Hand-over after my visit to the limb clinic.

They want a myoelectric arm for people who have lost the left arm above the elbow: a socket, a powered elbow, a powered wrist, and a hand with four fingers and a thumb. They expect 50 a year, all in their commonest limb size.

**Use**
- Hold and lift 2 kg in the palm, with the forearm level.
- Elbow: from straight to at least 120 degrees, within 3 s unloaded.
- Wrist: at least 180 degrees, palm up to palm down.
- Each finger and the thumb close within 2 s unloaded. Each fingertip presses 16 N and the thumb 32 N.
- If power fails, the arm keeps its position and its grip. Leaning on the hand, or knocking a digit backwards, must not break a drive.
- One press by the other hand stops all motion.

**Power**
- 7.4 V, for an 8-hour day. It charges by USB-C, and must be dead to the wearer while plugged in.

**Size and fit**
- No more than 2 kg. Elbow axis to fingertips no more than 450 mm. The forearm goes under a jacket sleeve, so no more than 85 mm across.
- The limb ends 55 mm above the elbow axis. It is 60 mm across at 80 mm above the axis and 84 mm at 200 mm.
- The clinic supplies two skin electrodes per arm, 27 by 18 by 4 mm, 3.3 V. One sits over the elbow's flexors and one over the triceps.
- The limb swells and shrinks during the day, so the wearer must be able to tighten the socket with one hand. Whatever lies on the skin must come out for washing.

**Money**
- Aim for 5,000 euros ex works per arm. They will pay for at most 8,000 euros of tooling in all.

## Design

**What 2 kg asks of each joint**

The load sits 70 mm past the wrist, and I put the wrist 226 mm from the elbow. With the forearm level, 19.6 N x 0.296 m = 5.8 N m. The limb's own weight adds about 1.9 N m by estimate, so the elbow must give 7.7 N m. A held object's centre lies about 43 mm off the wrist's axis, which asks 19.6 x 0.043 = 0.85 N m, or about 0.9 with the hand's weight.

The other hard case is leaning on the hand. No small gear should carry body weight, so the elbow must give way at a set torque.

**Where the elbow motor can go**

A 22 mm gear motor with brake and encoder is 86 mm long. The limb ends 55 mm above the axis, so it can't stand in the upper arm. Across the elbow it would pass the 85 mm sleeve limit before its shaft is counted. It therefore lies low in the forearm, 38 to 124 mm from the axis, and turns a worm. The wheel sits on an axle that is fixed to the socket.

The worm set has 25 mm centres, two starts and 28 teeth. A single start would come closer to locking itself, but 155 rpm / 28 gives 33 deg/s, and 120 degrees would take 3.6 s. Two starts give 14:1 and about 65 deg/s. The torque is 1.4 N m x 14 x 0.43 = 8.4 N m, with a friction of 0.19 assumed. The motor's spring-applied brake holds the arm without current.

A tolerance ring under the wheel slips at 18 N m, which is 61 N at the palm. The brake then sees at most 18 / 14 = 1.3 N m of its 2 N m. Since a slip shifts the wheel, a Hall sensor in the forearm's cheek reads a magnet in the socket and gives the joint's true angle.

**Metal through the elbow**

The tooth force is 10 N m / 17.5 mm = 570 N, and 1,030 N at slip. Nylon would creep and let the centres drift, so the gear runs in a closed case of milled aluminium. Two 6801 bearings carry the axle, and a double-row angular-contact bearing takes the worm's thrust. Two clamps hold the axle's flats in a milled yoke under the socket's floor.

The tooth force also pushes the worm along its shaft. A 608 should take a quarter of its static 1,370 N at most, or about 340 N, and the 2 kg lift alone gives 7.7 N m / 17.5 mm = 440 N. The double-row bearing holds both ways. At slip it sees 360 N from the side + 0.76 x 1,030 N = 1,140 N, for a static rating of at least 1,500 N. A pair side by side would be 7 mm longer than a 608, and the two motors leave only 4 mm. This one is 4 mm longer, and takes them from the worm's hub.

The yoke also carries both end stops. With the arm straight, the case's tail meets its toe. At 135 degrees its bevelled nose lands flat on a cross bar in the crook: 18 N m / 39.2 mm = 460 N. The forearm cover is dished there, so that the socket has somewhere to go.

**A socket that one hand can tighten**

A closed rigid shell can't follow a limb that swells, and buckled straps need a pull at each one. I use a 2.4 mm nylon shell with a 10 mm slit, drawn in by lace from a ratchet dial. Closing the slit takes about 10 / 3.14 = 3 mm off the diameter at its open end. The silicone liner stays whole behind the slit and keeps the skin out of it. It comes out with one screw and the two snapped-in electrode pads.

**Five digits, one drive**

Tendons from motors in the forearm would have to cross a wrist that twists 210 degrees. The forearm is also full: the wrist motor takes 128 to 188 mm, and the battery lies above the elbow motor. So each finger carries its own drive in the palm. Housing and motor reach 74.5 mm behind the knuckle, and the little finger has 90 mm.

A 12 by 10 mm gear motor turns a 6-32 screw. A bronze slider on a hardened rail pulls a steel rod, which shuts the finger. A link curls the fingertip as the knuckle bends. At the current limit the pull is 2 x 3.14 x 0.125 N m x 0.3 / 0.794 mm = about 295 N. The thread's lead angle is 4.8 degrees, so the grip holds without current.

The slider pulls on the end of a slot in the rod, and a spring opens the finger. A digit that is knocked on its back folds shut and comes back, and that blow never reaches the screw. An open finger rests on a beak of its housing.

The thumb uses the same motor, screw and slider, reversed inside the thumb. A sixth motor for its sideways swing would add cost and mass, so the wearer swings it by hand. A disc spring holds it where it is put.

**A wrist with a lead through it**

A 16 mm gear motor with a brake drives a hollow spigot through 3:1 spur gears: 0.4 x 3 x 0.9 = 1.08 N m, of which I count on 1.05. The pinion runs in a bush in the wrist housing, which sets the centre distance and keeps most of the side load off the motor. The hand's six-core lead passes through the 11 mm bore. It is tied on both sides, so it twists over 57 mm and never at a plug.

**Processes that fit 8,000 euros of tooling**

There are thirteen different nylon shells, housings and small pieces. Even at 3,000 euros a mould, that is 39,000 euros over 50 arms a year. They are printed in PA12 powder instead, and holes for pins and bushes are reamed. The printed joints of the digits get 0.3 mm a side.

Rubber pieces are pressed in simple moulds, most of them with a flat back. Rods, links and the digits' motor plates are laser-cut, with their working holes reamed. The elbow's axle and the wrist's housing and spigot are turned. Motors, worm set, bearings, lacing dial, battery pack and charger are bought, since none would pay for its own development at this volume.

**Power, leads and the stop button**

The pack is 7.4 V and 2.6 Ah. A latching button on the forearm holds the main transistor on. Let out, or with its lead broken, it stops every drive without the controller. A plugged-in charger shuts down the control board's regulator and switches off the main transistor too. With the regulator alone the hand board would keep its power, and a moving digit could run on.

The electrode leads cross the elbow round a small drum on the pivot, with a rubber grip on each side and a bow between for the changing length.

**Building and mending it**

The elbow gear is built and closed first and clamped to the yoke, which is screwed under the socket. The forearm shell then slides over it. The wrist and hand are built apart and enter the forearm's open end. Control board, battery and cover go on last.

Three screws free the forearm cover for the battery. A finger comes out after the back cover's four screws, two housing screws and one plug.

**Check against the brief**

The changes asked for below aren't in the model yet, and all of them hold up its release.

- Payload 2 kg: to be tested. The elbow has 8.4 N m for 7.7, and the wrist 1.05 for 0.9. Both margins are thin and rest on assumed friction, so they must be tested.
- Elbow: met, 135 degrees in 2.1 s at free speed. With the pack at 6.4 V it is 2.4 s, which leaves 0.6 s of the 3 s for starting up and the arm's own weight. Wrist: met, 210 degrees.
- Digits: met at 7.4 V, 1.6 s at free speed. With motors wound for 400 rpm and the pack down to 6.4 V they would take about 2.1 s, which just misses. The motors are wound for 450 rpm: 2.1 x 400 / 450 = 1.9 s, to be timed on a low pack.
- Finger force 16 N: just missed with the finger wide open, met by calculation from a few degrees on. Wide open, the pad moves 101 mm for each radian of the knuckle, so the rod gives (295 - 3) N x 5.4 mm / 101 mm = 15.6 N, before friction.
- Thumb force 32 N: missed at both ends of its travel. It is about 27 N wide open, 34 N halfway and 31 N shut. The digit motors' limit must rise by half, to 0.19 N m: 27 x 1.5 = about 40 N, which leaves a fifth for friction and must be tested, and the finger gains as much. Each then draws 1.33 A x 1.5 = 2 A. The hand's lead and the fuse carry about 6 A, and even at 0.125 N m five digits would draw 5 x 1.33 = 6.6 A, so the controller lets only two press at once while the locked screws hold the rest. Motors, gears and rods must be checked for it.
- Power failure: met, by brakes and self-locking screws. With 2 kg the elbow's brake sees at most 7.7 / 14 = 0.55 N m of its 2 N m, and the wrist's 0.9 / 3 = 0.3 N m of its 0.8 N m. The screws lock at any friction above about 0.08, and 0.17 is assumed.
- Leaning and knocks: to be tested. At slip the worm's bearing sees 1,140 N of its 1,500 N. Against an end stop the elbow can't slip away, and the stops are reckoned for 18 N m only. The wrist has no slip ring, only its brake, which gives way at 0.8 x 3 = 2.4 N m. A half-shut finger that is pushed open loads its rod and its locked screw, and so does the thumb at any angle. The push that rods, pins and screws can bear must be worked out before release, and a yielding part added if a knock exceeds it.
- One-press stop, 7.4 V and USB-C: met. Dead while plugged in: missed. The electrodes and all the drives are off, but not isolated from the charger. It must also be tested that plugging in stops a moving digit.
- 8 hours: to be tested. The pack's 19 Wh allows 2.4 W on average, and the boards' standing current will decide it. At 0.15 A each, linear regulators would take 2 x 0.15 A x 7.4 V = 2.2 W of that, so they must be switching ones or the current must come down.
- Mass: about 1.7 kg by estimate, under 2 kg; to be weighed.
- Length: met, 409 mm. Forearm: met, 73 mm over the pivot screws.
- Limb: met from side to side. The liner is 60.6 mm wide inside at 80 mm above the axis, for 60, and 85.4 mm at 200 mm, for 84. Its floor lies at 51 mm, below the limb's end at 55. From front to back it is 66 mm at 80 mm, to be checked on wearers. Electrodes: met, in pads made for 27 by 18 by 4 mm. One-handed tightening: to be tried on wearers. Washable liner: met.
- 5,000 euros and 8,000 euros of tooling: not costed. Printing, the shared digit drive, the hand-set thumb and the bought worm set serve both.

There are some weak spots. The elbow has no free swing. The finger pivots are unsealed, so this is no arm for rain. The clinic must still say whether its wearers can live with both.

Three others can hurt someone. A shut hand can't be released by hand when the pack is dead: it needs a mechanical release. Leaning with more than about 61 N moves the elbow, and the wearer can fall: since no small gear should carry body weight, the wearer's instructions forbid leaning on the bent arm. That ban stays open until the clinic agrees to it. The end stops must suit the load that wearers put on the straight one, to be measured, at a cost in mass. The charger has no galvanic barrier, so the arm must be taken off to charge; a wearer may not, so it needs one to IEC 60601-1.

design.py (build123d, millimetres) builds the pieces and their assembly, and ends with product, the parts list, where each made piece names the folder of its shop programs. Its other words: bodies: what moves as one, the first standing still; joins: how the copies of a body hold; joints: a tree, each at 0 in the pose drawn; stops: copies that meet at the end of a range; loops: pins that close a linkage; couples: gears, screws, belts and cables; springs: their two ends; cables: drawn only; order: each copy with the way it comes from, and how far; show: about six seconds of the product at work; stands: false if it is held, hung or bolted down; mounted: what a wall, door or bench holds; carries: the load of its use; yearly: how many are made in a year; spec: the ratings, loads, sizes and flows of such a product; drives: what moves each axis; tools: tool points with their payload. Part 1 of 4:

FILE: design.py
"""Above-elbow bionic arm, left: laced socket, worm-driven elbow, powered wrist and a five-motor linkage hand."""
import math
from functools import cache

from build123d import *


def toward(radius, angle):
    return radius * math.cos(math.radians(angle)), radius * math.sin(math.radians(angle))


def swung(point, angle, origin=(0, 0)):
    c, s = toward(1, angle)
    return origin[0] + point[0] * c - point[1] * s, origin[1] + point[0] * s + point[1] * c


def both(width):
    return -width / 2, width / 2


# ---------------------------------------------------------------- Axes and pose
# The arm's frame lies on the elbow axis: X toward the wrist, Y along the axle, Z toward the crook.
ELBOW_HEIGHT = 38.2
FOREARM_RISE = 17
ELBOW_POSE, ELBOW_TRAVEL = 86, 135  # flexion from the straight arm; the full bend brings the hand to the mouth
FOREARM_L = 226  # elbow axis to wrist seam
WRIST_POSE, WRIST_TRAVEL = 12, 210  # turned outward from palm up; the travel is centred on thumb up
HAND_RISE = 7  # the palm is set this far toward the grip
KNUCKLE_Z, FINGER_PITCH, INDEX_Y = 2, 19, 25.5
KNUCKLES = {name: (x, INDEX_Y - k * FINGER_PITCH) for k, (name, x) in enumerate((("index", 98), ("middle", 98), ("ring", 95), ("little", 90)))}
KNUCKLE_POSE, KNUCKLE_OPEN, KNUCKLE_TRAVEL = 12, 2, 85
BASE_L, TIP_POSE = 39, 14  # knuckle to middle joint, and the bend there
HEEL, HEEL_R = (20.5, 21.5, 27.5), 19  # where the thumb's two axes meet, from the wrist seam
THUMB_POSE, THUMB_OPEN, THUMB_TRAVEL = 55, 80, 60  # rise above the swing axis
SWING_IN, SWING_OUT = 15, 55
THUMB_ROOM = 1  # between the closed thumb and the palm

# ---------------------------------------------------------------- Outer bodies
# A row is a section: place along the body, two sides, bottom, top, fullness (2 is an ellipse), height of its widest line.
FOREARM = [(-14, -33.5, 33.5, -36, 27, 2.2, -3), (21, -35, 35, -42.5, 27, 2.2, -3), (53, -35, 35, -42.5, 27, 2.1, -4), (86, -33.5, 33.5, -40, 27, 2.1, -4),
           (120, -32, 32, -37, 27.5, 2, -3.5), (160, -30, 30, -32.5, 28, 2, -2), (190, -28.5, 28.5, -29.5, 28, 2, -0.5), (FOREARM_L + 2, -28.2, 28.2, -28.2, 28.2, 2, 0)]
BALL_R = 31.5
SOCKET = [(0, -26.2, 26.2, -BALL_R, BALL_R, 2.5, 0), (20, -27, 27, -32.5, 34, 2.5, 0), (45, -30.5, 30.5, -34.5, 35, 2.3, 0), (80, -36.5, 36.5, -38, 39.5, 2.1, 0),
          (115, -41, 41, -42, 41.5, 2, 0), (150, -44, 44, -45.5, 43, 2, 0), (200, -48, 48, -48.5, 46.5, 2, 0), (266, -51, 51, -50.5, 49, 2, 0)]
LINER = [(80, -35.6, 35.6, -37.4, 39, 2.1, 0), *SOCKET[4:]]  # it lies on the shell down to its cup
PALM = [(-4, -21, 21, -21.5, 19.5, 2.2, 0), (4, -26, 26, -23, 19, 2.4, 0), (12, -34.8, 31.5, -22.5, 17.5, 3, 0), (22, -40.7, 35.5, -21, 16.5, 3.6, -1),
        (40, -42, 37.5, -19, 16, 4.2, -1), (65, -42.3, 37.5, -18, 15.8, 4.6, -1), (82, -42, 37, -17, 15.5, 4.8, -1), (94, -41.8, 36.5, -14.5, 15, 4.8, -1)]
FINGER_BASE = [(-7, -7.4, 7.4, -7.4, 7.6, 5, 0), (6, -7.4, 7.4, -7.4, 7.6, 4.5, 0), (16, -7.2, 7.2, -7.4, 7.4, 3.4, 0), (28, -7.2, 7.2, -7.2, 7.2, 3.6, 0), (46, -7.3, 7.3, -6.4, 7, 5, 0)]
FINGER_TIP = [(4, -7.2, 7.2, -6, 8.4, 3, 1), (10, -7.3, 7.3, -6, 9, 2.7, 1.5), (19, -7.4, 7.4, -5.4, 8.6, 2.4, 2), (29, -7.2, 7.2, -2.8, 10.8, 2.3, 4), (39.5, -6.2, 6.2, 3.2, 14.2, 2.2, 8.6)]
THUMB = [(0, -HEEL_R, HEEL_R, -HEEL_R, HEEL_R, 2, 0), (12, -18, 16, -14.5, 20, 2.3, 1.5), (28, -16.5, 12, -11.5, 21, 2.8, 3), (46, -15, 10.2, -11, 17.5, 3.2, 3),
         (62, -12, 9.5, -8.5, 13, 2.8, 2), (73, -10.5, 9.5, -10.5, 9.6, 2.6, 0), (83, -9, 9, -14.5, 3.5, 2.3, -5.5)]
TIP_DOME, THUMB_DOME = 6.5, 9
THUMB_CREASE = ((-4, 38), 1.2, 0.6)  # down the middle of its back: from and to, width, depth

# ---------------------------------------------------------------- Fits
GAP = 0.3  # between printed pieces that move
SLIP, WIDE_SLIP = 0.1, 0.25  # a side, in a small and in a large printed seat round what it locates
PRESS, PIN_GRIP, RUN = 0.04, 0.02, 0.05  # reamed under a pin that is pressed into nylon or metal, and over one that turns
CLEAR = {1.6: 1.8, 2: 2.2, 2.2: 2.5, 2.5: 2.7, 3: 3.4, 4: 4.5}  # clearance holes
SEAT, PUSH = 0.01, 0.02  # a ball bearing's grip on its shaft and in its bore; a hub's play on a motor's shaft
WORM_PLAY, GEAR_PLAY = 0.04, 0.06  # backlash
PILOT = 1.75  # for a thread-forming 2.2 screw
LEAD_IN = 0.4  # at the mouth of a seat
LARGE_WASHER = (12, 4.3, 1)  # ISO 7093, M4

# ---------------------------------------------------------------- Socket (Z rises from the elbow axis, X to the front)
SOCKET_WALL, LINER_WALL, LINER_PLAY, LINER_PROUD, LINER_CUP = 2.4, 2.8, 0.1, 4.5, 32
# The brim and its windows, as (degrees round from the front, height).
BRIM = [(0, 234), (16, 229), (35, 229), (51, 231), (64, 232), (73, 229), (78, 221), (81, 210), (85, 200), (94, 196), (107, 198), (121, 202), (133, 209), (140, 222), (146, 232),
        (157, 238), (173, 240), (191, 239), (211, 235), (231, 230), (246, 217), (263, 206), (281, 199), (287, 187), (291, 174), (301, 167), (311, 176), (318, 198), (329, 219), (344, 232)]
WINDOWS = [[(21, 220), (16, 210), (26, 208), (36, 212), (34, 220)],
           [(49, 220), (45, 211), (53, 203), (66, 202), (69, 210), (70, 219), (63, 223)],
           [(94, 183), (92, 174), (101, 165), (114, 163), (127, 175), (129, 188), (116, 189)],
           [(189, 231), (186, 221), (191, 209), (200, 207), (205, 218), (199, 229)],
           [(229, 218), (241, 207), (250, 196), (246, 189), (230, 189), (215, 190), (212, 202), (216, 215)],
           [(236, 173), (243, 163), (239, 151), (227, 146), (213, 155), (214, 168), (225, 175)],
           [(269, 186), (276, 180), (279, 165), (275, 150), (265, 152), (260, 170)]]
LINER_RIM = 1.3  # the liner shows this far inside each window
PADS = [(68, 172), (180, 168)]  # over the elbow's flexors on the outer side
PAD_W, PAD_H, PAD_T, PAD_SUNK, PAD_CURVE = 23, 34, 5.1, 0.2, 44
PAD_HEAD, PAD_NECK = 1, (29, 20)  # a grommet: its head lies on a ledge of the shell, and its neck passes the window
PAD_LIP, PAD_GRIP = 0.8, 0.1  # its lip snaps in behind the ledge, and the rubber grips the electrode
ELECTRODE_L, ELECTRODE_W, ELECTRODE_T, ELECTRODE_SUNK, CONTACT_H = 27, 18, 4, 2.9, 0.5  # its contacts stand 1.5 into the skin
LEAD_D, LEAD_SUNK, LEAD_GROOVE, LEAD_HOLE_D, LEAD_HOLE = 1.4, 3.2, 1.8, 7.5, (-17.7, 17.7)  # the electrodes' leads; a plug passes the hole
# They cross the elbow in a channel of the ball, outside the yoke's ear, and wind on a drum round the pivot. A slit rubber grip holds them on each side of the joint
CHANNEL_START, LEAD_CHANNEL_W, DRUM_R, LEAD_FAN = (-16, 26), 3.8, 4.6, (-100, 20)
FAN_SKIN_Z, FAN_SKIN_R = 6, 17.5  # the ball's skin over the fan ends on this circle, before it runs out thin
GRIP_L, GRIP_FLANGE, GRIP_SQUEEZE, GRIP_SLIT = 5, (9, 1.2), 0.2, 0.5
DIAL = (18, 186)
DIAL_D, DIAL_T, REEL_D, REEL_H, REEL_SEAT, DIAL_BOSS_D, DIAL_BOSS_H = 32, 6.5, 29, 5.5, 0.6, 38, 2.6
GUIDES = [(150, 166, 203), (278, 186, 196)]  # lace guides: angle, from, to
GUIDE_W, GUIDE_H, LACE_D, LACE_APART = 8, 3.2, 0.8, 2.6
FLOOR_Z = 38  # the yoke is bolted under it
# The socket's front curls in to the ball, and lies just over the cross bar at the full bend.
OVER_BAR, BEHIND_BAR, THROAT_R = 1, 2, 4  # its gaps to the bar, and the radius where it meets the ball
SLIT_ANGLE, SLIT_Z, SLIT_W = 301, (105, 185), 10  # runs down the shell from the far notch, so that the lace draws it in; the liner stays whole behind it and keeps the skin out
STEM_D, STEM_L, STEM_SLEEVE = 20, 5, (8, 4.3)  # under the liner's cup, for the one screw that holds it

# ---------------------------------------------------------------- Elbow gear
GEAR_TILT = 2  # the worm rises toward the wrist, along the forearm's floor; the gear's sizes lie in this frame
YOKE_T, YOKE_W, YOKE_INSIDE, YOKE_UNDER, YOKE_TOP = 6, 25, 30, 27, 33
TOE_X, TOE_Z = (-28.5, -24.5), 14.5  # the gear case's tail meets the toe squarely when the arm is straight
YOKE_NOSE_X, FULL_BEND = 25, ELBOW_TRAVEL - 90 + GEAR_TILT  # the yoke's nose is bevelled at this angle, and lands flat on the motor bracket's cross bar
YOKE_SCREWS = [(x, side * y) for x, y in ((-19, 6.5), (6, 18)) for side in (-1, 1)]
YOKE_HOLES, YOKE_TAP = [*YOKE_SCREWS, (0, 0)], 9  # the liner's screw is in the middle
CLAMP_T, CLAMP_SCREW_X, CLAMP_TAP = 6, 9, 12
AXLE_D, AXLE_AF, AXLE_TAP = 11.9, 8, 9.5
AXLE_L, EAR_END = YOKE_INSIDE + 2 * YOKE_T, GAP - AXLE_AF / 2  # each clamp squeezes the axle's flats and stays clear of its ear
# The worm set: axial module, starts, teeth. Its lead angle is 9.5 degrees, so the motor's brake holds the arm.
WORM_MODULE, WORM_STARTS, WHEEL_TEETH = 1.25, 2, 28
WORM_D, WORM_HALF, WORM_BORE, WORM_HUB_D, WORM_PIN, WORM_PIN_X = 15, 7, 8, 12, (3, 12), 14
WHEEL_FACE, WHEEL_BORE, WHEEL_RISE = 11, 22, 0.4  # its rim rises so far on each side of the throat
WORM_Z, WORM_LEAD = -(WORM_D + WORM_MODULE * WHEEL_TEETH) / 2, math.pi * WORM_MODULE * WORM_STARTS
LEAD_ANGLE = math.degrees(math.atan(WORM_STARTS * WORM_MODULE / WORM_D))
SLIP_RING = (20.5, 8)  # groove for a tolerance ring, on which the wheel slips at 18 N m
WHEEL_PLAY, WHEEL_COLLAR_BORE, WHEEL_COLLAR_T = 0.1, 12.1, 0.8  # the slipping wheel is kept in mesh between the axle's flange and a collar
WORM_END, WORM_GRUB = 34.5, 31.2
WORM_BEARING, WORM_BEARING_X = (8, 22, 11), 16.5  # double-row angular contact; its side load at slip is 1030 N x 7.5 / 32.5 + 380 N x 10.5 / 32.5 = 360 N
TIP_BEARING, TIP_BEARING_X = (6, 15, 5), -13  # 696
TIP_FLOAT = 0.5  # the worm's shaft slides in the 696 and its shoulder stands clear, so that the double-row bearing takes all the thrust
HUB_BEARING, HUB_BEARING_Y = (12, 21, 5), 6.8  # 6801
HUB_SHOULDER_D, WHEEL_FLANGE_D = HUB_BEARING[0] + 2.5, WHEEL_BORE + 2
CASE_W, CASE_R, CASE_BORE, CASE_FOOT, CASE_TAP, TAIL_R = 22, 26, 41, -38, 7.6, 8
BLOCK_W, BLOCK_X, BLOCK_TOP, WORM_ROOM_D = 26, 16, -8, 18.4  # the case is wider round the worm's main bearing
SEAT_COLLAR_D, SEAT_COLLAR_X = 25, 13  # backs that bearing's shoulder, from here to the block
CAP_D, CAP_T, CAP_LIP_D, CAP_HUB_D, CAP_PILOT = 51, 2, 18.5, 26, 1.5
CAP_SCREWS = [toward(23.2, a) for a in (-10, 90, 190)]
BRACKET_TOP, BRACKET_END, BRACKET_WALL, BRACKET_ROOM_D, HEAD_ROOM_D = 3.5, 38, 3, 19.4, 4.8
BRACKET_SCREWS = [(side * y, z) for y, z in ((8, -12), (10, -35)) for side in (-1, 1)]
BAR_W, BAR_L, BAR_T, BAR_PROUD, BAR_SCREW_Y = 8, 41, 7, 2, 16.5  # the cross bar in the crook
BAR_SCREW_X = BRACKET_END + BAR_W / 2
COUNTERBORE_D, COUNTERBORE = 6, 3.2
# Planetary gear motors: diameter; lengths of the gear, the motor, and the brake with the encoder; shaft, boss diameter and height, screw size and places.
ELBOW_MOTOR = (22, 33, 36, 17, 6, 12, 2, 2.5, [(x, y) for x in (-6, 6) for y in (-6, 6)])
WRIST_MOTOR = (16, 25, 21, 14, 3, 7, 1, 2, [(-6, 0), (6, 0)])
MOTOR_SHAFT_L, SHAFT_FLAT = 10, 0.5

# ---------------------------------------------------------------- Forearm
FOREARM_WALL, SEAM_Z, CHEEK_Y, CHEEK_END, CHEEK_L = 2.5, 12, 27.5, -9, 34
SLEEVE_D, SLEEVE_L, BUSH_D = 6, 13.2, 8
RIM_BEVEL, RIM_BEVEL_END = [(CHEEK_Y, 6.5), (CHEEK_Y + 1.7, SEAM_Z)], 60  # inside the shell's rims, for the socket's taper and the cover's dish
# The cover is dished down to the cross bar, and takes the socket at the full bend. A row: place along the forearm, and heights at DISH_Y from the middle
COVER_X, DISH_Y = 46.5, (0, 14, 21, 27, 33)
DISH = [(44, (1.5, 2, 3, 11.5, 18.5)), (52, (3, 4, 7.5, 14, 19.5)), (60, (6.5, 9, 13.5, 16, 16.5)), (68, (13, 16, 19, 17.5, 14.5)),
        (76, (19, 21.5, 21, 17.5, 13.5)), (84, (25, 24.5, 21.5, 17.5, 13.5)), (92, (29, 26, 22, 18, 14))]
DISH_WALL, PACK_NOTCH_R = (1.5, 0, -2.8), 1.5  # from its face to its underside, which is notched for the pack's edge
CORBEL_X, CORBEL_HOLE_Z = (BRACKET_END + 0.4, BRACKET_END + BAR_W + 1), -15  # the leads pass under the cross bar here
# The elbow's own angle: a Hall sensor in the far cheek reads a ring magnet in the socket's ball, so that no slip of the wheel goes unseen
MAGNET, MAGNET_Y = (12, 8, 3), 22.8
ANGLE_SIZE, ANGLE_X, ANGLE_DIP, ANGLE_POCKET, HALL_X = (18, 8, 1), 16, 22, 3, 9.6
ANGLE_SOCKETS = {"angle": ("DF52 3", (5.8, 0), 90)}
WINDOW_X, WINDOW_L, WINDOW_W = 100.5, 18, 27
GAUGE_X, GAUGE_L, GAUGE_W, GAUGE_Z, GAUGE_H, GAUGE_BODY = 145, 47, 18, 28.6, 3.8, (43, 14, 8)
LAMP_X, LAMP_PITCH, KEY_X, PORT_X = 7.4, 4.8, -14, 15  # from the gauge's middle
BUTTON_X, BUTTON_D, BUTTON_Z, BEZEL_H, WELL_D, CAP_TOP = 186, 28, 28.8, 2.2, 25, 31.3
BUTTON_FLARE = [(31, 25, 6), (42, 17.5)]  # diameter, height
WELL_Z, BUTTON_PANEL, BUTTON_SHANK, BUTTON_STROKE = 27, 5.5, 8, 2.5  # the floor of the well guides the button and stops it
# A 7 x 7 latching switch, on a board that hangs under the button and ends behind the wrist's gear
SWITCH_W, SWITCH_H, SWITCH_OUT, SWITCH_STEM, SWITCH_PINS, SWITCH_PIN_D = 7, 7.2, 12, 3, (2.54, 5), 0.9
SWITCH_BOARD_AT, SWITCH_SIZE, SWITCH_SCREW_Y = (179.5, 0, 11.4), (22, 24, 1.6), 8.5
SWITCH_SOCKETS = {"cover": ("DF52 4", (-8, 5.5), -90)}
PACK_X, PACK_L, PACK_Z, CELL_D, PACK_PLAY = 70, 70, 3, 19, 0.5  # two 18650 cells with their sleeve, 70 x 38 x 19
FOAM, FOAM_PADS = (8, 5, 2), [(x, y) for x in (80, 116) for y in both(CELL_D)]  # 3 thick when free
FOAM_SEAT_T = 1.6
COVER_SCREW_X, COVER_SCREW_Y, COVER_POST_Z, COVER_POST_D = 114, 22.9, 4, 6.4
CONTROL_AT, CONTROL_SIZE = (164.5, 0, -6.5), (44, 44, 1.6)
BOARD_CORNER, CONTROL_HOLE_D, HAND_HOLE_D = 1, 2.5, 2.4
CONTROL_HOLES = [(x, y) for x in (-18.5, 18.5) for y in (-18.5, 18.5)]
# Its sockets: kind, place and turn.
CONTROL_SOCKETS = {"power": ("XH 4", (-14, 0), 90), "elbow": ("XH 10", (-0.5, -17.5), 0), "wrist": ("PH 8", (-3, 17.5), 0), "hand": ("Pico 6", (16.9, 0), -90),
                   "biceps": ("Blade 3", (-14, 10.5), 90), "triceps": ("Blade 3", (-14, -10.5), 90), "charger": ("Blade 2", (-19.6, 0), 90),
                   "cover": ("Blade 4", (10.8, 17.6), 0), "angle": ("ZH 3", (10.7, -10.4), 90)}
# The hand's lead is tied to a horn on each side of the wrist, so that it twists over the 57 mm between them and never at a plug
HAND_LEAD_T, HORN_D, HORN_FLAT, HORN_LIP, TIE, TIE_HEAD = 1.3, 5, 0.5, (0.8, 1), (2.5, 1), (5, 4.7, 3.6)
SADDLE_T, SADDLE_FOOT, SADDLE_ARCH, SADDLE_TIE = 2.6, (5.6, 3), (25, 2.5), (15.6, 0, 5.8)  # bridges the hand's socket on the board's front screws

# ---------------------------------------------------------------- Wrist (X from the seam)
CUFF_D, CUFF_L, CUFF_SCREW_X, CUFF_SCREW_R = 50, 23.5, -20, 27.6
CUFF_ANGLES = (0, 90, 150, 210, 270)  # of its screws, from the top; the pinion's bush lies at the bottom
CUFF_WAIST, CUFF_RECESS, CUFF_BORE, CUFF_TAP = (32, -16.5, -6), (36, 3.7), 24, 7
WRIST_BEARING = (17, 26, 5)  # 6803
FLANGE_D, FLANGE_X, SPIGOT_END, SPIGOT_BORE, RING_SHOULDER = 35, (-3, 2), -36, 11, 19.5
FLANGE_SCREWS = [(y, z) for y in (-9.5, 9.5) for z in (-9.5, 9.5)]
DRIVER_WAY = 6.2  # through the palm, in line with each of these screws
WRIST_MODULE, GEAR_TEETH, PINION_TEETH, GEAR_X, GEAR_FACE, GEAR_HUB_D, GEAR_SCREW_X = 0.5, 51, 17, -33.5, (-28, -24), 23, -30.8
PINION_Z = -WRIST_MODULE * (GEAR_TEETH + PINION_TEETH) / 2
PINION_X, PINION_FACE, PINION_HUB_D, PINION_GRUB = -33.8, (-28.3, -23.8), 6.8, -31.2
PINION_BUSH = (5.5, 4, 4)  # in the wrist housing: it carries the pinion's journal, and so sets the centre distance
MOUNT_X, MOUNT_T, SPACER_D = -38, 2, 5
CABLE_BUSH = (13, 8, 3.6, 1.6)  # flange, bore, length, slit: it goes over the lead once the plug has passed the spigot end on
SPACERS = [(-13.5, -11.5), (13.5, -11.5)]
WRIST_STOP = (3, 10)  # this pin bottoms on the spigot, and meets a spacer 12 degrees past each end of the travel

# ---------------------------------------------------------------- Palm
PALM_WALL, PALM_START, END_WALL_X, ROOF_Z, FACE_Z = 1.8, 0.6, 6, 11, 12.6
PALM_FRONT = 8.5  # behind each knuckle
DECK_X, DECK_T, ROOM_X = 55, 2, 45
FACE_OUTLINE = [(9, -20, 4), (22, -31, 12), (40, -35, 20), (78, -35, 3), (86.5, 5, 20), (86.5, 30, 3), (34, 30, 1), (9, 6, 1)]
FACE_BAY = ((32, 19), 14, (45, 28.5), 7.5)  # under the thumb, where the rubber would run out thin
RIB_RADII, RIB_FROM, RIB_W, RIB_DEPTH, RIB_Z = range(34, 64, 5), 53, 1.2, 0.7, 6
CREASES, CREASE_Z = [(20, 46, -25), (12, 42, -18), (12, 38, -11)], 14.6  # from, to, across
PALM_TIE = (11, 0, -SPIGOT_BORE / 2 - HORN_FLAT - SLIP)  # from the wrist seam
BACK_OUTLINE = [(11, -50), (75, -50), (75, -30), (83.5, 0), (83.5, 45), (11, 45)]
POSTS_Y = (INDEX_Y - FINGER_PITCH / 2, INDEX_Y - 2.5 * FINGER_PITCH)
BACK_SCREWS = [(x, y, z) for x, z in ((24, -16.4), (66, -15.9)) for y in POSTS_Y]
BACK_HOLE_D = 2.4  # ISO 273 medium for M2: the cover and the palm's posts are printed apart
HAND_BOARD_AT, HAND_BOARD_SIZE = (37, -3, -10.2), (33, 64, 1.2)  # its parts face the back cover
HAND_BOARD_SCREWS = [(42, y) for y in POSTS_Y]
HAND_SOCKETS = {**{name: ("DF52 6", (-13.2, y), -90) for name, y in zip(KNUCKLES, (-26.5, -9.5, 9.5, 26.5))},
                "thumb": ("DF52 6", (5, -28.7), 0), "wrist": ("Pico 6", (-3.5, 0), -90)}

# ---------------------------------------------------------------- Digit drive (X from the knuckle to the fingertip, Z to the grip)
HOUSING_W, HOUSING_Z, HOUSING_FRONT, HOUSING_END = 15, (-11.5, 9), -6.6, -42.5
CHANNEL_W, CHANNEL_END, NOSE_W, NOSE_R, NECK_Z, TONGUE_W = 8.6, -13.7, 9, 4.4, 2.6, 8
LUG_X = 0.9  # the crank's lug ends here, 2.8 behind its pin; the housing's nose lies under it when the finger is shut
BEAK = [(7.9, -3.8), (11.3, -7.2)]  # the open finger rests on this face of the nose, so that leaning on it loads neither rod nor screw
HOUSING_SCREWS, SILL_Y = (-18, -28), 5.1
RAIL_D, RAIL_L, RAIL_Z, RAIL_SEAT = 3, 35, -8.1, 6.1  # takes the moment of the rod's pull off the screw
SCREW_CENTRE = 1
SCREW_Z, SCREW_TIP, JOURNAL_D = -2, -6.5, 3
SCREW_D, SCREW_PITCH = 3.5, 25.4 / 32  # 6-32 UNC: its lead angle of 4.8 degrees is the steepest of the stock threads, and still locks
THRUST_X, THRUST, THRUST_COLLAR = -9, (3, 8, 3.5), (6.5, 1.2)  # the collar backs the bearing's washer across its race
RELIEF_D, RELIEF_L, STUB_D, STUB_L = 2.4, 1.5, 2, 5  # the stub passes through the slider and carries the collar, which bears on the thread's end
HUB_D, HUB_X, HUB_BORE_X, HUB_GRUB, HUB_GRUB_X = 7, (-40.8, -30.9), -31.8, (2.5, 2.5), -36.5  # the hub is one piece with the screw; its bore ends 0.7 past the motor's shaft
HUB_NOSE_D, HUB_NOSE_L = 5.4, 1.6  # passes between the heads of the motor's screws, and lands on the bronze plate if the screw is pushed back
PLATE_T, PLATE_SCREW_Z = 1.5, -9.2
PLATE_SIDE = [(7.3, -11.4), (7.3, 5), (5.3, 8.6)]
N20_W, N20_H, N20_GEARS, N20_CAN, N20_BACK, N20_SHAFT, N20_SHAFT_L, N20_BOSS, N20_APART = 12, 10, 9, 15, 32, 3, 10, 4, 9
SLIDER_L, SLIDER_W, SLIDER_TOP, SLIDER_PIN_Z, SLIDER_SLOT_Z = 7, 8, 10, 7.5, 3.4  # from the screw's axis
SLIDER_STEP = 1.6  # its ears are cut back behind the pin, which gives the spring its length
TAIL_D, TAIL_L, TAIL_Z = 4.6, 8, RAIL_Z - SCREW_Z  # lengthens the slider's hold on the rail
LINK_T, LINK_W, EYE_R, SLOT_W, PIN_D, PIVOT_D, KNUCKLE_D = 2, 3.2, 2.4, 2.4, 2, 3, 4
KNURL_L = 2.4
ROD_L, THUMB_ROD_L = 22, 22.4
# The slider pulls a digit shut by the end of a slot in its rod, and a spring opens it. So a digit that is knocked folds away and comes back, and no push reaches its motor.
ROD_SLOT, ROD_SHOULDER, ROD_SHOULDER_W, ROD_TANG = (10.5, 2.2), 2.2, 5.2, (4.6, 3.4)  # the shoulder seats the spring, and the tang centres it
RETURN_SPRING, SPRING_GUIDE = (5.3, 0.45, 17, 36), (3, 8)  # outside, wire, coils, free length: 3.2 N open and 5.2 N shut
THUMB_SPRING, THUMB_TANG_TURN = (7, 0.55, 14, 41.5), 10  # 5 N open and 7.4 N shut; the thumb's rod slants, and its tang is turned back in line with the spring
THUMB_SHOULDER_W, THUMB_TANG = 6.8, (3, 5.2)  # the thumb's rod centres and seats its wider spring
SPRING_BUSH = (5.5, SPRING_GUIDE[0] + SLIP, 6)  # outside, bore, length: on the thumb's guide pin, it keeps the spring off the lead screw's hub
THUMB_SPRING_ROOM_D = 8.2  # a groove in the thumb's wall
THUMB_SLOT_TURN = 7  # its slot is turned back too, so that the tang stays in line as the knocked thumb folds
THUMB_ROD_ROOM = (22, 3, 10.4)  # in the thumb's wall: to this length, width, height
CRANK = toward(7, 48)  # on the base segment
ANCHOR = toward(6.4, -40)  # on the housing
CURL = toward(5.8, 52)  # on the tip segment
LINK_KNEES = [(14, -2.4), (32, 3.6)]
ROOT_R, MIDDLE_R, TIP_SHOULDER, TROUGH_X, PEEP_X = 6.2, 5.5, 6, 25, 18
KNUCKLE_SEAM = (5.8, 0.8, 0.4)  # round the knuckle's barrel: inside radius, width, depth
FINGER_PAD_AT, THUMB_PAD_AT = Pos(12, 0, 5.6) * Rot(0, -5, 0), Pos(68, 0, -5.8) * Rot(0, 7, 0) * Rot(180, 0, 0)
PEG_D, PEG_H, PEG_X = 3, 1.2, 13

# ---------------------------------------------------------------- Thumb
THUMB_CRANK = toward(9.5, -40)  # on the carrier
BLADE_W, BLADE_R, BLADE_X, BLADE_TOP, BLADE_STEP, SWING_D, SWING_TAP = 6.4, 8.6, (-7, 9.7), 4.3, (4, -3.6), 6, 8
POST_T, POST_R, POST_HEAD_R, SPRING_SEAT = 7.5, 4, 7.6, (12.7, 1.2)
STOP_R, STOP_H = 6.8, 1.8
STOP_OFFSET = math.degrees(math.asin((BLADE_W + PIN_D) / 2 / STOP_R))
STOPS = [toward(STOP_R, -90 - a) for a in (SWING_OUT + STOP_OFFSET, -SWING_IN - STOP_OFFSET)]
HEEL_WALL, HEEL_MOUTH, THUMB_SEAM, THUMB_LAP = 1.7, (107, 238), 46, 5
THUMB_SCREW, THUMB_CABLE_Y = (28, -12.4, 9.2), -8.6
DISC, DISC_SET, SWING_WASHER = (12.5, 6.2, 0.7), 0.79, (9, 3.2, 0.8)  # 1 mm free, 620 N as set: the swing slips at 0.9 N m


# ---------------------------------------------------------------- Ways of building
def section(x, y0, y1, z0, z1, n, mid):
    """The closed outline of one row."""
    points = []
    for k in range(32):
        c, s = toward(1, 270 + k * 360 / 32)
        r = (abs(c) ** n + abs(s) ** n) ** (-1 / n)
        points.append(Vector(x, (y0 + y1) / 2 + (y1 - y0) / 2 * r * c, mid + (z1 - mid if s > 0 else mid - z0) * r * s))
    return Wire([Edge.make_spline(points, periodic=True, parameters=list(range(33)))])


def domed(row, depth):
    """Rows that close a body over depth beyond that row, from the row outward."""
    x, y0, y1, z0, z1, n, mid = row
    y = (y0 + y1) / 2
    return [(x + toward(depth, a)[1], y + toward(y0 - y, a)[0], y + toward(y1 - y, a)[0], mid + toward(z0 - mid, a)[0], mid + toward(z1 - mid, a)[0], n, mid) for a in range(12, 85, 12)]


def even(rows, count):
    """Rows at even steps, on curves that pass through the given ones and never overshoot them."""
    steps = [math.hypot(b[0] - a[0], max(abs(v - u) for u, v in zip(a[1:5], b[1:5]))) for a, b in zip(rows, rows[1:])]
    rates = [[(v - u) / h for u, v in zip(a, b)] for a, b, h in zip(rows, rows[1:], steps)]
    slopes = [rates[0], *([2 * p * q / (p + q) if p * q > 0 else 0 for p, q in zip(a, b)] for a, b in zip(rates, rates[1:])), rates[-1]]
    out = []
    for i in range(count):
        s, k = i * sum(steps) / (count - 1), 0
        while k < len(steps) - 1 and s > steps[k]:
            s, k = s - steps[k], k + 1
        t, h = s / steps[k], steps[k]
        out.append([(1 + 2 * t) * (1 - t) ** 2 * a + t * (1 - t) ** 2 * h * p + t * t * (3 - 2 * t) * b + t * t * (t - 1) * h * q for a, b, p, q in zip(rows[k], rows[k + 1], slopes[k], slopes[k + 1])])
    return out


def body(rows, wall=0.0, start=0.0, end=0.0, count=14, at=Plane.XY):
    """A smooth solid along X through rows, less a wall. start, end: the depth of a dome that closes it there."""
    rows = [(x, y0 + wall, y1 - wall, z0 + wall, z1 - wall, n, mid) for x, y0, y1, z0, z1, n, mid in rows]
    rows = (domed(rows[0], wall - start)[::-1] if start else []) + rows + (domed(rows[-1], end - wall) if end else [])
    return Solid.make_loft([at * section(*row) for row in even(rows, count)])


UPRIGHT = Plane((0, 0, 0), x_dir=(0, 0, 1), z_dir=(1, 0, 0))  # the socket's rows rise along Z, their top is its front
ALONG = Location(Plane.YZ)  # lays a round piece's axis along X
ACROSS = Location(Plane.XZ)  # lays it along -Y
CUT, KEEP = Mode.SUBTRACT, Mode.INTERSECT
STANDING = (Align.CENTER, Align.CENTER, Align.MIN)
FAR = 300


def block(x, y, z, mode=Mode.ADD):
    """A box between two values on each axis."""
    with Locations(Vector(*(sum(span) / 2 for span in (x, y, z)))):
        Box(*(abs(span[1] - span[0]) for span in (x, y, z)), mode=mode)


def boss(d, a, b, mode=Mode.ADD):
    """A cylinder from point a to point b."""
    way = Vector(b) - Vector(a)
    with Locations(Plane(a, z_dir=way)):
        Cylinder(d / 2, way.length, align=STANDING, mode=mode)


def bore(d, a, b):
    boss(d, a, b, CUT)


def drilled(d, at, way, depth):
    """A blind hole that ends in the drill's point."""
    with BuildSketch(Plane(at, z_dir=Plane(at, z_dir=way).x_dir, x_dir=way)) as half:
        Polygon((0, 0), (depth + 0.3 * d, 0), (depth, d / 2), (0, d / 2), align=None)
    revolve(half.sketch, Axis(at, way), mode=CUT)


def polygon(points):
    """A face through corners (u, v) or (u, v, radius)."""
    face = Face(Wire.make_polygon([p[:2] for p in points]))
    for u, v, r in (p for p in points if len(p) == 3):
        face = face.fillet_2d(r, [face.vertices().sort_by_distance((u, v, 0))[0]])
    return face if face.normal_at().Z > 0 else -face


def bar(a, ra, b, rb):
    """Two discs and the straight flanks between them."""
    a, b = Vector(a), Vector(b)
    angle, flank = math.degrees(math.atan2(b.Y - a.Y, b.X - a.X)), math.degrees(math.acos((ra - rb) / (b - a).length))
    on_a, on_b = ([c + Vector(toward(r, angle + k)) for k in turns] for c, r, turns in ((a, ra, (flank, 180, -flank)), (b, rb, (-flank, 0, flank))))
    return Face(Wire([Edge.make_three_point_arc(*on_a), Edge.make_line(on_a[2], on_b[0]), Edge.make_three_point_arc(*on_b), Edge.make_line(on_b[2], on_a[0])]))


def filled(sketch, r):
    """The outline of a sketch with its inside corners rounded for a cutter."""
    return Face(sketch.faces()[0].outer_wire().offset_2d(r).offset_2d(-r))


def across(face, y, mode=Mode.ADD):
    """Extrudes a side view (x, z) between two values of y."""
    extrude(Plane.XZ.offset(-max(y)) * face, abs(y[1] - y[0]), dir=(0, -1, 0), mode=mode)


def along(face, x, mode=Mode.ADD):
    """Extrudes an end view (y, z) between two values of x."""
    extrude(Plane.YZ.offset(min(x)) * face, abs(x[1] - x[0]), dir=(1, 0, 0), mode=mode)


def upward(face, z, mode=Mode.ADD):
    """Extrudes a plan (x, y) between two values of z."""
    extrude(Plane.XY.offset(min(z)) * face, abs(z[1] - z[0]), dir=(0, 0, 1), mode=mode)


def turned(profile, mode=Mode.ADD):
    """Revolves corners (diameter, z) or (diameter, z, radius) about Z."""
    revolve(Plane.XZ * polygon([(p[0] / 2, *p[1:]) for p in profile]), Axis.Z, mode=mode)


def centre_hole(d, z, way):
    """The corners of a 60 degree centre hole in an end face, from its point outward."""
    return [(0, z + way * d * math.sqrt(3) / 2), (d, z)]


def groove(d, z0, z1):
    turned([(d, z0), (FAR, z0), (FAR, z1), (d, z1)], CUT)


def lead_in(d, at, way, size=LEAD_IN):
    """Chamfers the mouth of a hole that starts at that point and runs along way."""
    with Locations(Plane(at, z_dir=way).offset(-size)):
        Cone(d / 2 + 2 * size, d / 2 - size, 3 * size, align=STANDING, mode=CUT)


def pin_hole(d, at, width=FAR, mouth=0.0):
    """A hole along Y through the point (x, z). mouth: the lead-in at each face of a piece of that width."""
    reach = width / 2 + mouth
    bore(d, (at[0], -reach, at[1]), (at[0], reach, at[1]))
    for side in (-1, 1) if mouth else ():
        lead_in(d, (at[0], side * width / 2, at[1]), (0, -side, 0), mouth)


def toothed(module, teeth, backlash, helix=0.0, rise=0.0):
    """The section of an involute gear of 20 degrees, with a gap on +X."""
    slant = math.cos(math.radians(helix))
    pitch, pressure = module * teeth / slant / 2, math.atan(math.tan(math.radians(20)) / slant)
    base, root, tip = pitch * math.cos(pressure), pitch - 1.25 * module, pitch + module + rise

    def half_tooth(r):
        roll = math.acos(min(base / r, 1))
        return math.degrees(math.pi / 2 / teeth - backlash / 2 / pitch + math.tan(pressure) - pressure - math.tan(roll) + roll)

    radii, step, edges = [root + (tip - root) * k / 5 for k in range(6)], 360 / teeth, []
    for k in range(teeth):
        middle = (k + 0.5) * step
        rise, fall = ([toward(r, middle + side * half_tooth(r)) for r in radii] for side in (-1, 1))
        edges += [Edge.make_spline([Vector(p) for p in rise]), Edge.make_three_point_arc(rise[-1], toward(tip, middle), fall[-1]), Edge.make_spline([Vector(p) for p in fall[::-1]]),
                  Edge.make_three_point_arc(fall[0], toward(root, middle + step / 2), toward(root, middle + step - half_tooth(root)))]
    return Face(Wire(edges))


# ---------------------------------------------------------------- Socket
def socket_radius(angle, z):
    """From the socket's axis to its outer face."""
    low, high = next((a, b) for a, b in zip(SOCKET, SOCKET[1:]) if z <= b[0])
    _, _, side, rear, front, _, _ = (a + (b - a) * (z - low[0]) / (high[0] - low[0]) for a, b in zip(low, high))
    c, s = toward(1, angle)
    return 1 / math.hypot(c / (front if c > 0 else rear), s / side)


def on_socket(angle, z, out=0.0):
    """A place on the shell: its Z points outward and its Y up the socket."""
    return Rot(0, 0, angle) * Pos(socket_radius(angle, z) + out, 0, z) * ALONG


def pad_place(angle, z):
    taper = math.degrees(math.atan((socket_radius(angle, z + 10) - socket_radius(angle, z - 10)) / 20))
    return on_socket(angle, z, -PAD_SUNK) * Rot(taper, 0, 0)


def above_brim(proud):
    """All that lies above the brim, or above a line that stands proud of it."""
    radius, line = SOCKET[-2][2], []
    for (a0, z0), (a, z), (a1, z1) in zip([BRIM[-1], *BRIM], BRIM, [*BRIM[1:], BRIM[0]]):
        way = Vector(math.radians((a1 - a0) % 360) * radius, z1 - z0).normalized()
        line.append((a - math.degrees(proud * way.Y / radius), z + proud * way.X))
    steps = [0.0]
    for (a, z), (a1, z1) in zip(line, [*line[1:], line[0]]):
        steps.append(steps[-1] + math.hypot(math.radians((a1 - a) % 360) * radius, z1 - z))
    rims = [Edge.make_spline([Vector(*toward(r, a), z) for a, z in line], periodic=True, parameters=steps) for r in (0.7 * radius, 1.3 * radius)]
    return Solid.extrude(Face.make_surface_from_curves(*rims), (0, 0, 120))


def window(points, grow):
    """The prism that cuts one window square through the wall."""
    angle, z = (sum(v) / len(points) for v in zip(*points))
    flat = [Vector(toward(socket_radius(a, h) - SOCKET_WALL, a - angle)[1], h - z) for a, h in points]
    rim = Face(Wire([Edge.make_spline([p + p.normalized() * grow for p in flat], periodic=True)]))
    return on_socket(angle, z, -14) * Solid.extrude(rim, (0, 0, 20))


def pad_layer(outline, sunk):
    """What lies within an outline of an electrode's pad, under a face that follows the shell at that depth."""
    with BuildPart(mode=Mode.PRIVATE) as layer:
        upward(outline, (-PAD_T, PAD_T))
        boss(2 * (PAD_CURVE - sunk), (0, -PAD_H, -PAD_CURVE), (0, PAD_H, -PAD_CURVE), KEEP)
    return layer.part


def pad_head(grow=0.0, proud=0.0):
    oval = Rot(0, 0, 90) * Face(Wire([Edge.make_ellipse(PAD_H / 2 + grow, PAD_W / 2 + grow)]))
    return pad_layer(oval, -proud) - pad_layer(oval, PAD_HEAD)


def pad_neck(grow):
    length, width = PAD_NECK
    return bar((0, (width - length) / 2), width / 2 + grow, (0, (length - width) / 2), width / 2 + grow)


def pad_windows(grow):
    """The prisms that cut the windows for the two electrode pads."""
    return [pad_place(angle, z) * Pos(0, 0, -12) * Solid.extrude(pad_neck(grow), (0, 0, 16)) for angle, z in PADS]


def slit():
    with BuildSketch(Plane(on_socket(SLIT_ANGLE, sum(SLIT_Z) / 2, -14)), mode=Mode.PRIVATE) as outline:
        SlotOverall(SLIT_Z[1] - SLIT_Z[0], SLIT_W, rotation=90)
    return Solid.extrude(outline.sketch.face(), (*toward(26, SLIT_ANGLE), 0))


def lead_line(angle, z):
    """Where an electrode's lead runs down the liner's outer face."""
    return [on_socket(angle, height, -LEAD_SUNK).position for height in (z - PAD_H / 2 + 2, LINER[1][0], LINER[0][0], LINER[0][0] - LINER_CUP / 2)]


def lace_heights(guide):
    return guide[2] - 3, guide[2] - 3 - LACE_APART


def flexed(x, z):
    """A point of the elbow gear, as the socket sees it at the full bend."""
    return swung((x, z), FULL_BEND)

def elbow_sweep():
    """The side view of the room that the gear sweeps in the socket's ball."""
    top = BRACKET_TOP + OVER_BAR
    return polygon([flexed(CASE_R - 8, top), flexed(80, top), (80, -60), (-60, -60), (-60, TOE_Z + 0.5), (0, TOE_Z + 0.5)])


def bar_sweep():
    """The side view of the room that the cross bar sweeps in front of the ball."""
    throat, outside = (flexed(x, BRACKET_TOP + OVER_BAR) for x in (BRACKET_END - BEHIND_BAR, 80))
    return polygon([(throat[0], -60), (*throat, THROAT_R), outside, (80, -60)])


LEAD_Y = AXLE_L / 2 + 2 * SLIP + LEAD_GROOVE / 2


def lead_channel():
    """The side view of the leads' way down the ball: behind the drum, and out in a fan that follows the forearm."""
    half = LEAD_CHANNEL_W / 2
    with BuildSketch(mode=Mode.PRIVATE) as channel:
        add(bar(CHANNEL_START, half, toward(DRUM_R + half, 190), half))
        for angle in LEAD_FAN:
            add(bar((0, 0), DRUM_R + LEAD_CHANNEL_W + SLIP, toward(BALL_R, angle), DRUM_R))
        add(polygon([(0, 0), *(toward(2 * BALL_R, angle) for angle in LEAD_FAN)]))
        Circle(DRUM_R, mode=CUT)
    return channel.sketch


def fan_mouth():
    """The outer part of that fan, which is open toward the cheek."""
    with BuildSketch(mode=Mode.PRIVATE) as mouth:
        add(lead_channel())
        with Locations((0, FAN_SKIN_Z)):
            Circle(FAN_SKIN_R, mode=CUT)
            Rectangle(FAR, FAR, align=(Align.MAX, Align.MIN), mode=CUT)
    return mouth.sketch


def make_socket_shell():
    rebate = pad_head(SLIP, PAD_HEAD)
    with BuildPart() as room:
        add(body(SOCKET, SOCKET_WALL, count=18, at=UPRIGHT))
        block(both(FAR), both(FAR), (-FAR, FLOOR_Z), CUT)
        across(Face(bar_sweep().outer_wire().offset_2d(SOCKET_WALL)), both(FAR), CUT)
    with BuildPart() as shell:
        add(body(SOCKET, start=BALL_R, count=40, at=UPRIGHT))
        with Locations(on_socket(*DIAL, -6)):
            Cone(DIAL_BOSS_D / 2 + 1, DIAL_BOSS_D / 2 - 1.5, 6 + DIAL_BOSS_H, align=STANDING)
        with BuildSketch(Plane(on_socket(*DIAL, -2))):  # the cradle under the dial
            Circle(DIAL_BOSS_D / 2 - 0.5)
            Circle(REEL_D / 2 + 1, mode=CUT)
            with Locations((0, -5)):
                Rectangle(FAR, FAR, align=(Align.CENTER, Align.MIN), mode=CUT)
        extrude(amount=DIAL_BOSS_H + 4)
        for angle, low, high in GUIDES:
            with BuildSketch(Plane(pad_place(angle, (low + high) / 2)).offset(-3)):
                RectangleRounded(GUIDE_W, high - low, 2)
            extrude(amount=3 + PAD_SUNK + GUIDE_H)
        add(room.part, mode=CUT)
        add(above_brim(0), mode=CUT)
        block(both(FAR), both(FAR), (SOCKET[-1][0] - 4, FAR), CUT)
        add([*(window(points, LINER_RIM) for points in WINDOWS), *pad_windows(0), slit()], mode=CUT)
        add([pad_place(angle, z) * rebate for angle, z in PADS], mode=CUT)
        with Locations(on_socket(*DIAL, REEL_SEAT)):
            Cylinder(REEL_D / 2 + SLIP, 8, align=STANDING, mode=CUT)
        for guide in GUIDES:
            for z in lace_heights(guide):
                with Locations(on_socket(guide[0], z, 1.4) * Rot(0, 90, 0)):
                    Cylinder(LACE_D, 2 * GUIDE_W, mode=CUT)
        across(bar_sweep(), both(FAR), CUT)
        # The ball end is forked for the gear, which comes in from below with its yoke.
        across(elbow_sweep(), both(YOKE_INSIDE), CUT)
        bore(2 * CASE_R + 2, (0, -YOKE_INSIDE / 2, 0), (0, YOKE_INSIDE / 2, 0))
        upward(Face(yoke_plan().outer_wire().offset_2d(2 * SLIP)), (-FAR, YOKE_TOP), CUT)
        block(both(YOKE_W + 4 * SLIP), both(AXLE_L + 4 * SLIP), (-FAR, YOKE_UNDER), CUT)  # the clamps pass
        bore(LEAD_HOLE_D, (*LEAD_HOLE, TOE_Z), (*LEAD_HOLE, FLOOR_Z + 1))
        block((LEAD_HOLE[0], 0), (0, LEAD_Y - LEAD_GROOVE / 2), (TOE_Z, YOKE_UNDER + 1), CUT)
        across(lead_channel(), (LEAD_Y - LEAD_GROOVE / 2, LEAD_Y + LEAD_GROOVE / 2), CUT)
        across(fan_mouth(), (LEAD_Y, CHEEK_Y), CUT)
        pin_hole(SLEEVE_D + 2 * GAP, (0, 0))
        bore(MAGNET[0] + 4 * SLIP, (0, -MAGNET_Y, 0), (0, -CHEEK_Y, 0))
        for x, y in YOKE_HOLES:
            bore(CLEAR[4], (x, y, YOKE_TOP), (x, y, FLOOR_Z))
    return shell.part


def liner_blank():
    """The liner's outer form, with the stem on which it stands."""
    with BuildPart() as blank:
        add(body(LINER, SOCKET_WALL + LINER_PLAY, start=LINER_CUP + SOCKET_WALL, count=30, at=UPRIGHT))
        boss(STEM_D, (0, 0, FLOOR_Z), (0, 0, FLOOR_Z + 3 * STEM_L))
        for angle, z in PADS:  # grooves for the electrodes' leads
            floor = [(math.hypot(p.X, p.Y) - LEAD_GROOVE / 2, p.Z) for p in lead_line(angle, z)]
            side = Rot(0, 0, angle) * (Plane.XZ * polygon([*floor, (60, floor[-1][1]), (60, floor[0][1])]))
            extrude(side, LEAD_GROOVE / 2, both=True, mode=CUT)
    return blank.part


def make_liner():
    with BuildPart() as liner:
        add(liner_blank())
        add(body([*LINER, (LINER[-1][0] + 3, *LINER[-1][1:])], SOCKET_WALL + LINER_PLAY + LINER_WALL, start=LINER_CUP + SOCKET_WALL, count=30, at=UPRIGHT), mode=CUT)
        bore(STEM_SLEEVE[0] - GAP, (0, 0, FLOOR_Z), (0, 0, FLOOR_Z + STEM_L))
        turned([(0, FLOOR_Z + STEM_L), (LARGE_WASHER[0] + 0.6, FLOOR_Z + STEM_L), (LARGE_WASHER[0] + 1.6, FLOOR_Z + 4 * STEM_L), (0, FLOOR_Z + 4 * STEM_L)], CUT)  # sinks the screw's head out of the skin's reach
        add(above_brim(LINER_PROUD), mode=CUT)
        add([*(window(points, 0) for points in WINDOWS), *pad_windows(PAD_LIP + SLIP)], mode=CUT)
    return liner.part


def pad_blank():
    return pad_head() + pad_layer(pad_neck(0), PAD_HEAD / 2) + pad_layer(pad_neck(PAD_LIP), SOCKET_WALL - PAD_SUNK + SLIP)


def make_electrode_pad():
    """The electrode's elastic mount: it yields with the skin, and is peeled out by hand."""
    with BuildPart() as pad:
        add(pad_blank())
        with BuildSketch(Plane.XY.offset(-PAD_T)):
            SlotOverall(ELECTRODE_L - 2 * PAD_GRIP, ELECTRODE_W - 2 * PAD_GRIP, rotation=90)
            Rectangle(LEAD_D + 2.6, PAD_H, align=(Align.CENTER, Align.MAX))  # the lead's way out
        extrude(amount=ELECTRODE_SUNK, mode=CUT)
    return pad.part


def make_electrode():
    with BuildPart() as electrode:
        with BuildSketch():
            SlotOverall(ELECTRODE_L, ELECTRODE_W, rotation=90)
        extrude(amount=-ELECTRODE_T)
        fillet(electrode.edges().group_by(Axis.Z)[0], 1)
        with Locations(*((0, y, -ELECTRODE_T) for y in (-7.5, 0, 7.5))):
            Box(9, 3.5, 2 * CONTACT_H)  # skin contacts
        block(both(3.8), (-ELECTRODE_L, 3.5 - ELECTRODE_L / 2), (-2.3, -0.5), CUT)  # socket for its lead
    return electrode.part


def grip_blank():
    d, (flange, thick) = LEAD_HOLE_D + GRIP_SQUEEZE, GRIP_FLANGE
    with BuildPart() as blank:
        turned([(0, thick), (flange, thick), (flange, 0), (d, 0), (d, 1 - GRIP_L), (d - 1, -GRIP_L), (0, -GRIP_L)])
    return blank.part


def make_lead_grip():
    """Both leads go in by its slit, and its hole squeezes it onto them."""
    with BuildPart() as grip:
        add(grip_blank())
        with BuildSketch():
            SlotCenterToCenter(LEAD_D, LEAD_D - GRIP_SQUEEZE)
            Rectangle(GRIP_FLANGE[0], GRIP_SLIT, align=(Align.MIN, Align.CENTER))
        extrude(amount=GRIP_L, both=True, mode=CUT)
    return grip.part


def make_reel():
    with BuildPart() as reel:
        turned([(0, 0), (REEL_D, 0), (REEL_D, 2.2), (REEL_D - 3, 3), (REEL_D - 3.5, REEL_H), (10, REEL_H), (10, 1), (0, 1)])
    return reel.part


def make_dial():
    top = REEL_H + GAP + DIAL_T
    with BuildPart() as dial:
        turned([(0, 1), (9.95, 1), (9.95, REEL_H + GAP), (DIAL_D - 3, REEL_H + GAP), (DIAL_D, REEL_H + 2), (DIAL_D, top - 1.2, 1.5), (DIAL_D - 9, top), (14, top), (13, top - 0.5), (0, top - 0.3)])
        with Locations((0, 0, REEL_H)), PolarLocations(DIAL_D / 2 + 0.6, 24):
            Cylinder(1, DIAL_T - 2.5, align=STANDING, mode=CUT)  # grip flutes
    return dial.part


# ---------------------------------------------------------------- Elbow
CLAMP_SCREWS = [(x, y) for y in both(YOKE_INSIDE + YOKE_T) for x in both(2 * CLAMP_SCREW_X)]
NOSE_BEVEL = [flexed(x, BRACKET_TOP) for x in (CASE_R, BRACKET_END + BAR_W)]


def yoke_plan():
    ear, corner = YOKE_W / 2, YOKE_W / 2 - LEAD_HOLE[0] - YOKE_W
    half = [(YOKE_NOSE_X, ear, 1), (ear, ear, corner), (ear, AXLE_L / 2, 1), (-ear, AXLE_L / 2, 1), (-ear, ear, corner), (TOE_X[0], ear, 1)]
    return polygon([*half, *((x, -y, r) for x, y, r in reversed(half))])


def make_yoke():
    notch = (AXLE_D + RUN) / 2
    with BuildPart() as yoke:
        upward(yoke_plan(), (EAR_END, YOKE_TOP))
        block(both(YOKE_W), both(YOKE_INSIDE), (EAR_END, YOKE_UNDER), CUT)
        for x in ((TOE_X[1], -YOKE_W / 2), (YOKE_W / 2, FAR)):
            block(x, both(FAR), (EAR_END, YOKE_UNDER), CUT)
        across(polygon([*NOSE_BEVEL, *((x, EAR_END) for x, _ in reversed(NOSE_BEVEL))]), both(FAR), CUT)
        block((-FAR, TOE_X[1]), both(FAR), (EAR_END, TOE_Z), CUT)
        side = [(notch + LEAD_IN, EAR_END), (notch, EAR_END + LEAD_IN), (notch, AXLE_AF / 2)]
        across(polygon([*side, *((-x, z) for x, z in reversed(side))]), both(FAR), CUT)
        for x, y in CLAMP_SCREWS:
            drilled(3, (x, y, EAR_END), (0, 0, 1), CLAMP_TAP)  # M3
        for x, y in YOKE_HOLES:
            drilled(4, (x, y, YOKE_TOP), (0, 0, -1), YOKE_TAP)  # M4
    return yoke.part


def make_axle_clamp():
    with BuildPart() as clamp:
        block(both(YOKE_W), both(CLAMP_T), (0, CLAMP_T))
        for x in both(2 * CLAMP_SCREW_X):
            bore(CLEAR[3], (x, 0, 0), (x, 0, CLAMP_T))
    return clamp.part


AXLE_END = [(AXLE_D - 1, AXLE_L / 2), (AXLE_D, AXLE_L / 2 - 0.5), (AXLE_D, HUB_BEARING_Y + HUB_BEARING[2] + 0.7), (HUB_BEARING[0] + SEAT, HUB_BEARING_Y + HUB_BEARING[2] + 0.2),
            (HUB_BEARING[0] + SEAT, HUB_BEARING_Y), (HUB_SHOULDER_D, HUB_BEARING_Y)]
AXLE_FLANGE = [(HUB_SHOULDER_D, HUB_BEARING_Y - 0.5), (WHEEL_FLANGE_D, HUB_BEARING_Y - 0.5), (WHEEL_FLANGE_D, WHEEL_FACE / 2)]
WHEEL_COLLAR_Y = WHEEL_FACE / 2 + WHEEL_PLAY
AXLE_SEAT = [*((d, -z) for d, z in AXLE_END[:-2]), (HUB_BEARING[0] + SEAT, -WHEEL_COLLAR_Y), (WHEEL_BORE - 0.83, -WHEEL_COLLAR_Y), (WHEEL_BORE - 0.03, LEAD_IN - WHEEL_COLLAR_Y), (WHEEL_BORE - 0.03, WHEEL_FACE / 2)]
AXLE_GROOVE, FLAT_Z = (SLIP_RING[0], *both(SLIP_RING[1] + 2 * SLIP)), YOKE_INSIDE / 2 - SLIP


def make_elbow_axle():
    with BuildPart() as axle:
        turned([(0, AXLE_L / 2), *AXLE_END, *AXLE_FLANGE, *AXLE_SEAT[::-1], (0, -AXLE_L / 2)])
        groove(*AXLE_GROOVE)
        for end in (-1, 1):
            drilled(4, (0, 0, end * AXLE_L / 2), (0, 0, -end), AXLE_TAP)  # M4
            for side in (-1, 1):
                block(both(FAR), (side * AXLE_AF / 2, side * AXLE_D), (end * FLAT_Z, end * AXLE_L), CUT)
    return axle.part


WHEEL_COLLAR = [(HUB_SHOULDER_D, HUB_BEARING_Y), (HUB_SHOULDER_D, WHEEL_COLLAR_Y + WHEEL_COLLAR_T), (WHEEL_FLANGE_D, WHEEL_COLLAR_Y + WHEEL_COLLAR_T), (WHEEL_FLANGE_D, WHEEL_COLLAR_Y)]


def make_wheel_collar():
    """It lies between the axle's shoulder and the inner ring of the bearing."""
    with BuildPart() as collar:
        turned([(WHEEL_COLLAR_BORE, HUB_BEARING_Y), *WHEEL_COLLAR, (WHEEL_COLLAR_BORE, WHEEL_COLLAR_Y)])
        lead_in(WHEEL_COLLAR_BORE, (0, 0, WHEEL_COLLAR_Y), (0, 0, 1), GAP)
    return collar.part


def make_tolerance_ring():
    """A split ring of corrugated strip, as the wheel's bore squeezes it."""
    root, width = SLIP_RING
    with BuildPart() as ring:
        with BuildSketch(Plane.XY.offset(-width / 2)):
            Circle(WHEEL_BORE / 2 + PIN_GRIP)
            with PolarLocations(WHEEL_BORE / 2 + 0.7, 24):
                Circle(1.1, mode=CUT)
            Circle(root / 2, mode=CUT)
            Rectangle(WHEEL_BORE, 1, align=(Align.MIN, Align.CENTER), mode=CUT)
        extrude(amount=width)
    return ring.part


def make_worm_wheel():
    twist = math.degrees(WHEEL_FACE * math.tan(math.radians(LEAD_ANGLE)) / (WORM_MODULE * WHEEL_TEETH / 2))
    rim = Pos(0, 0, -WHEEL_FACE / 2) * Rot(0, 0, -twist / 2) * toothed(toward(WORM_MODULE, LEAD_ANGLE)[0], WHEEL_TEETH, WORM_PLAY, LEAD_ANGLE, WHEEL_RISE)
    with BuildPart() as wheel:
        add(Solid.extrude_linear_with_rotation(rim, (0, 0, 0), (0, 0, WHEEL_FACE), twist))
        Torus(-WORM_Z, WORM_D / 2 - WORM_MODULE, mode=CUT)
        bore(WHEEL_BORE, (0, 0, -WHEEL_FACE), (0, 0, WHEEL_FACE))
        for end in (-1, 1):
            lead_in(WHEEL_BORE, (0, 0, end * WHEEL_FACE / 2), (0, 0, -end))
    return wheel.part
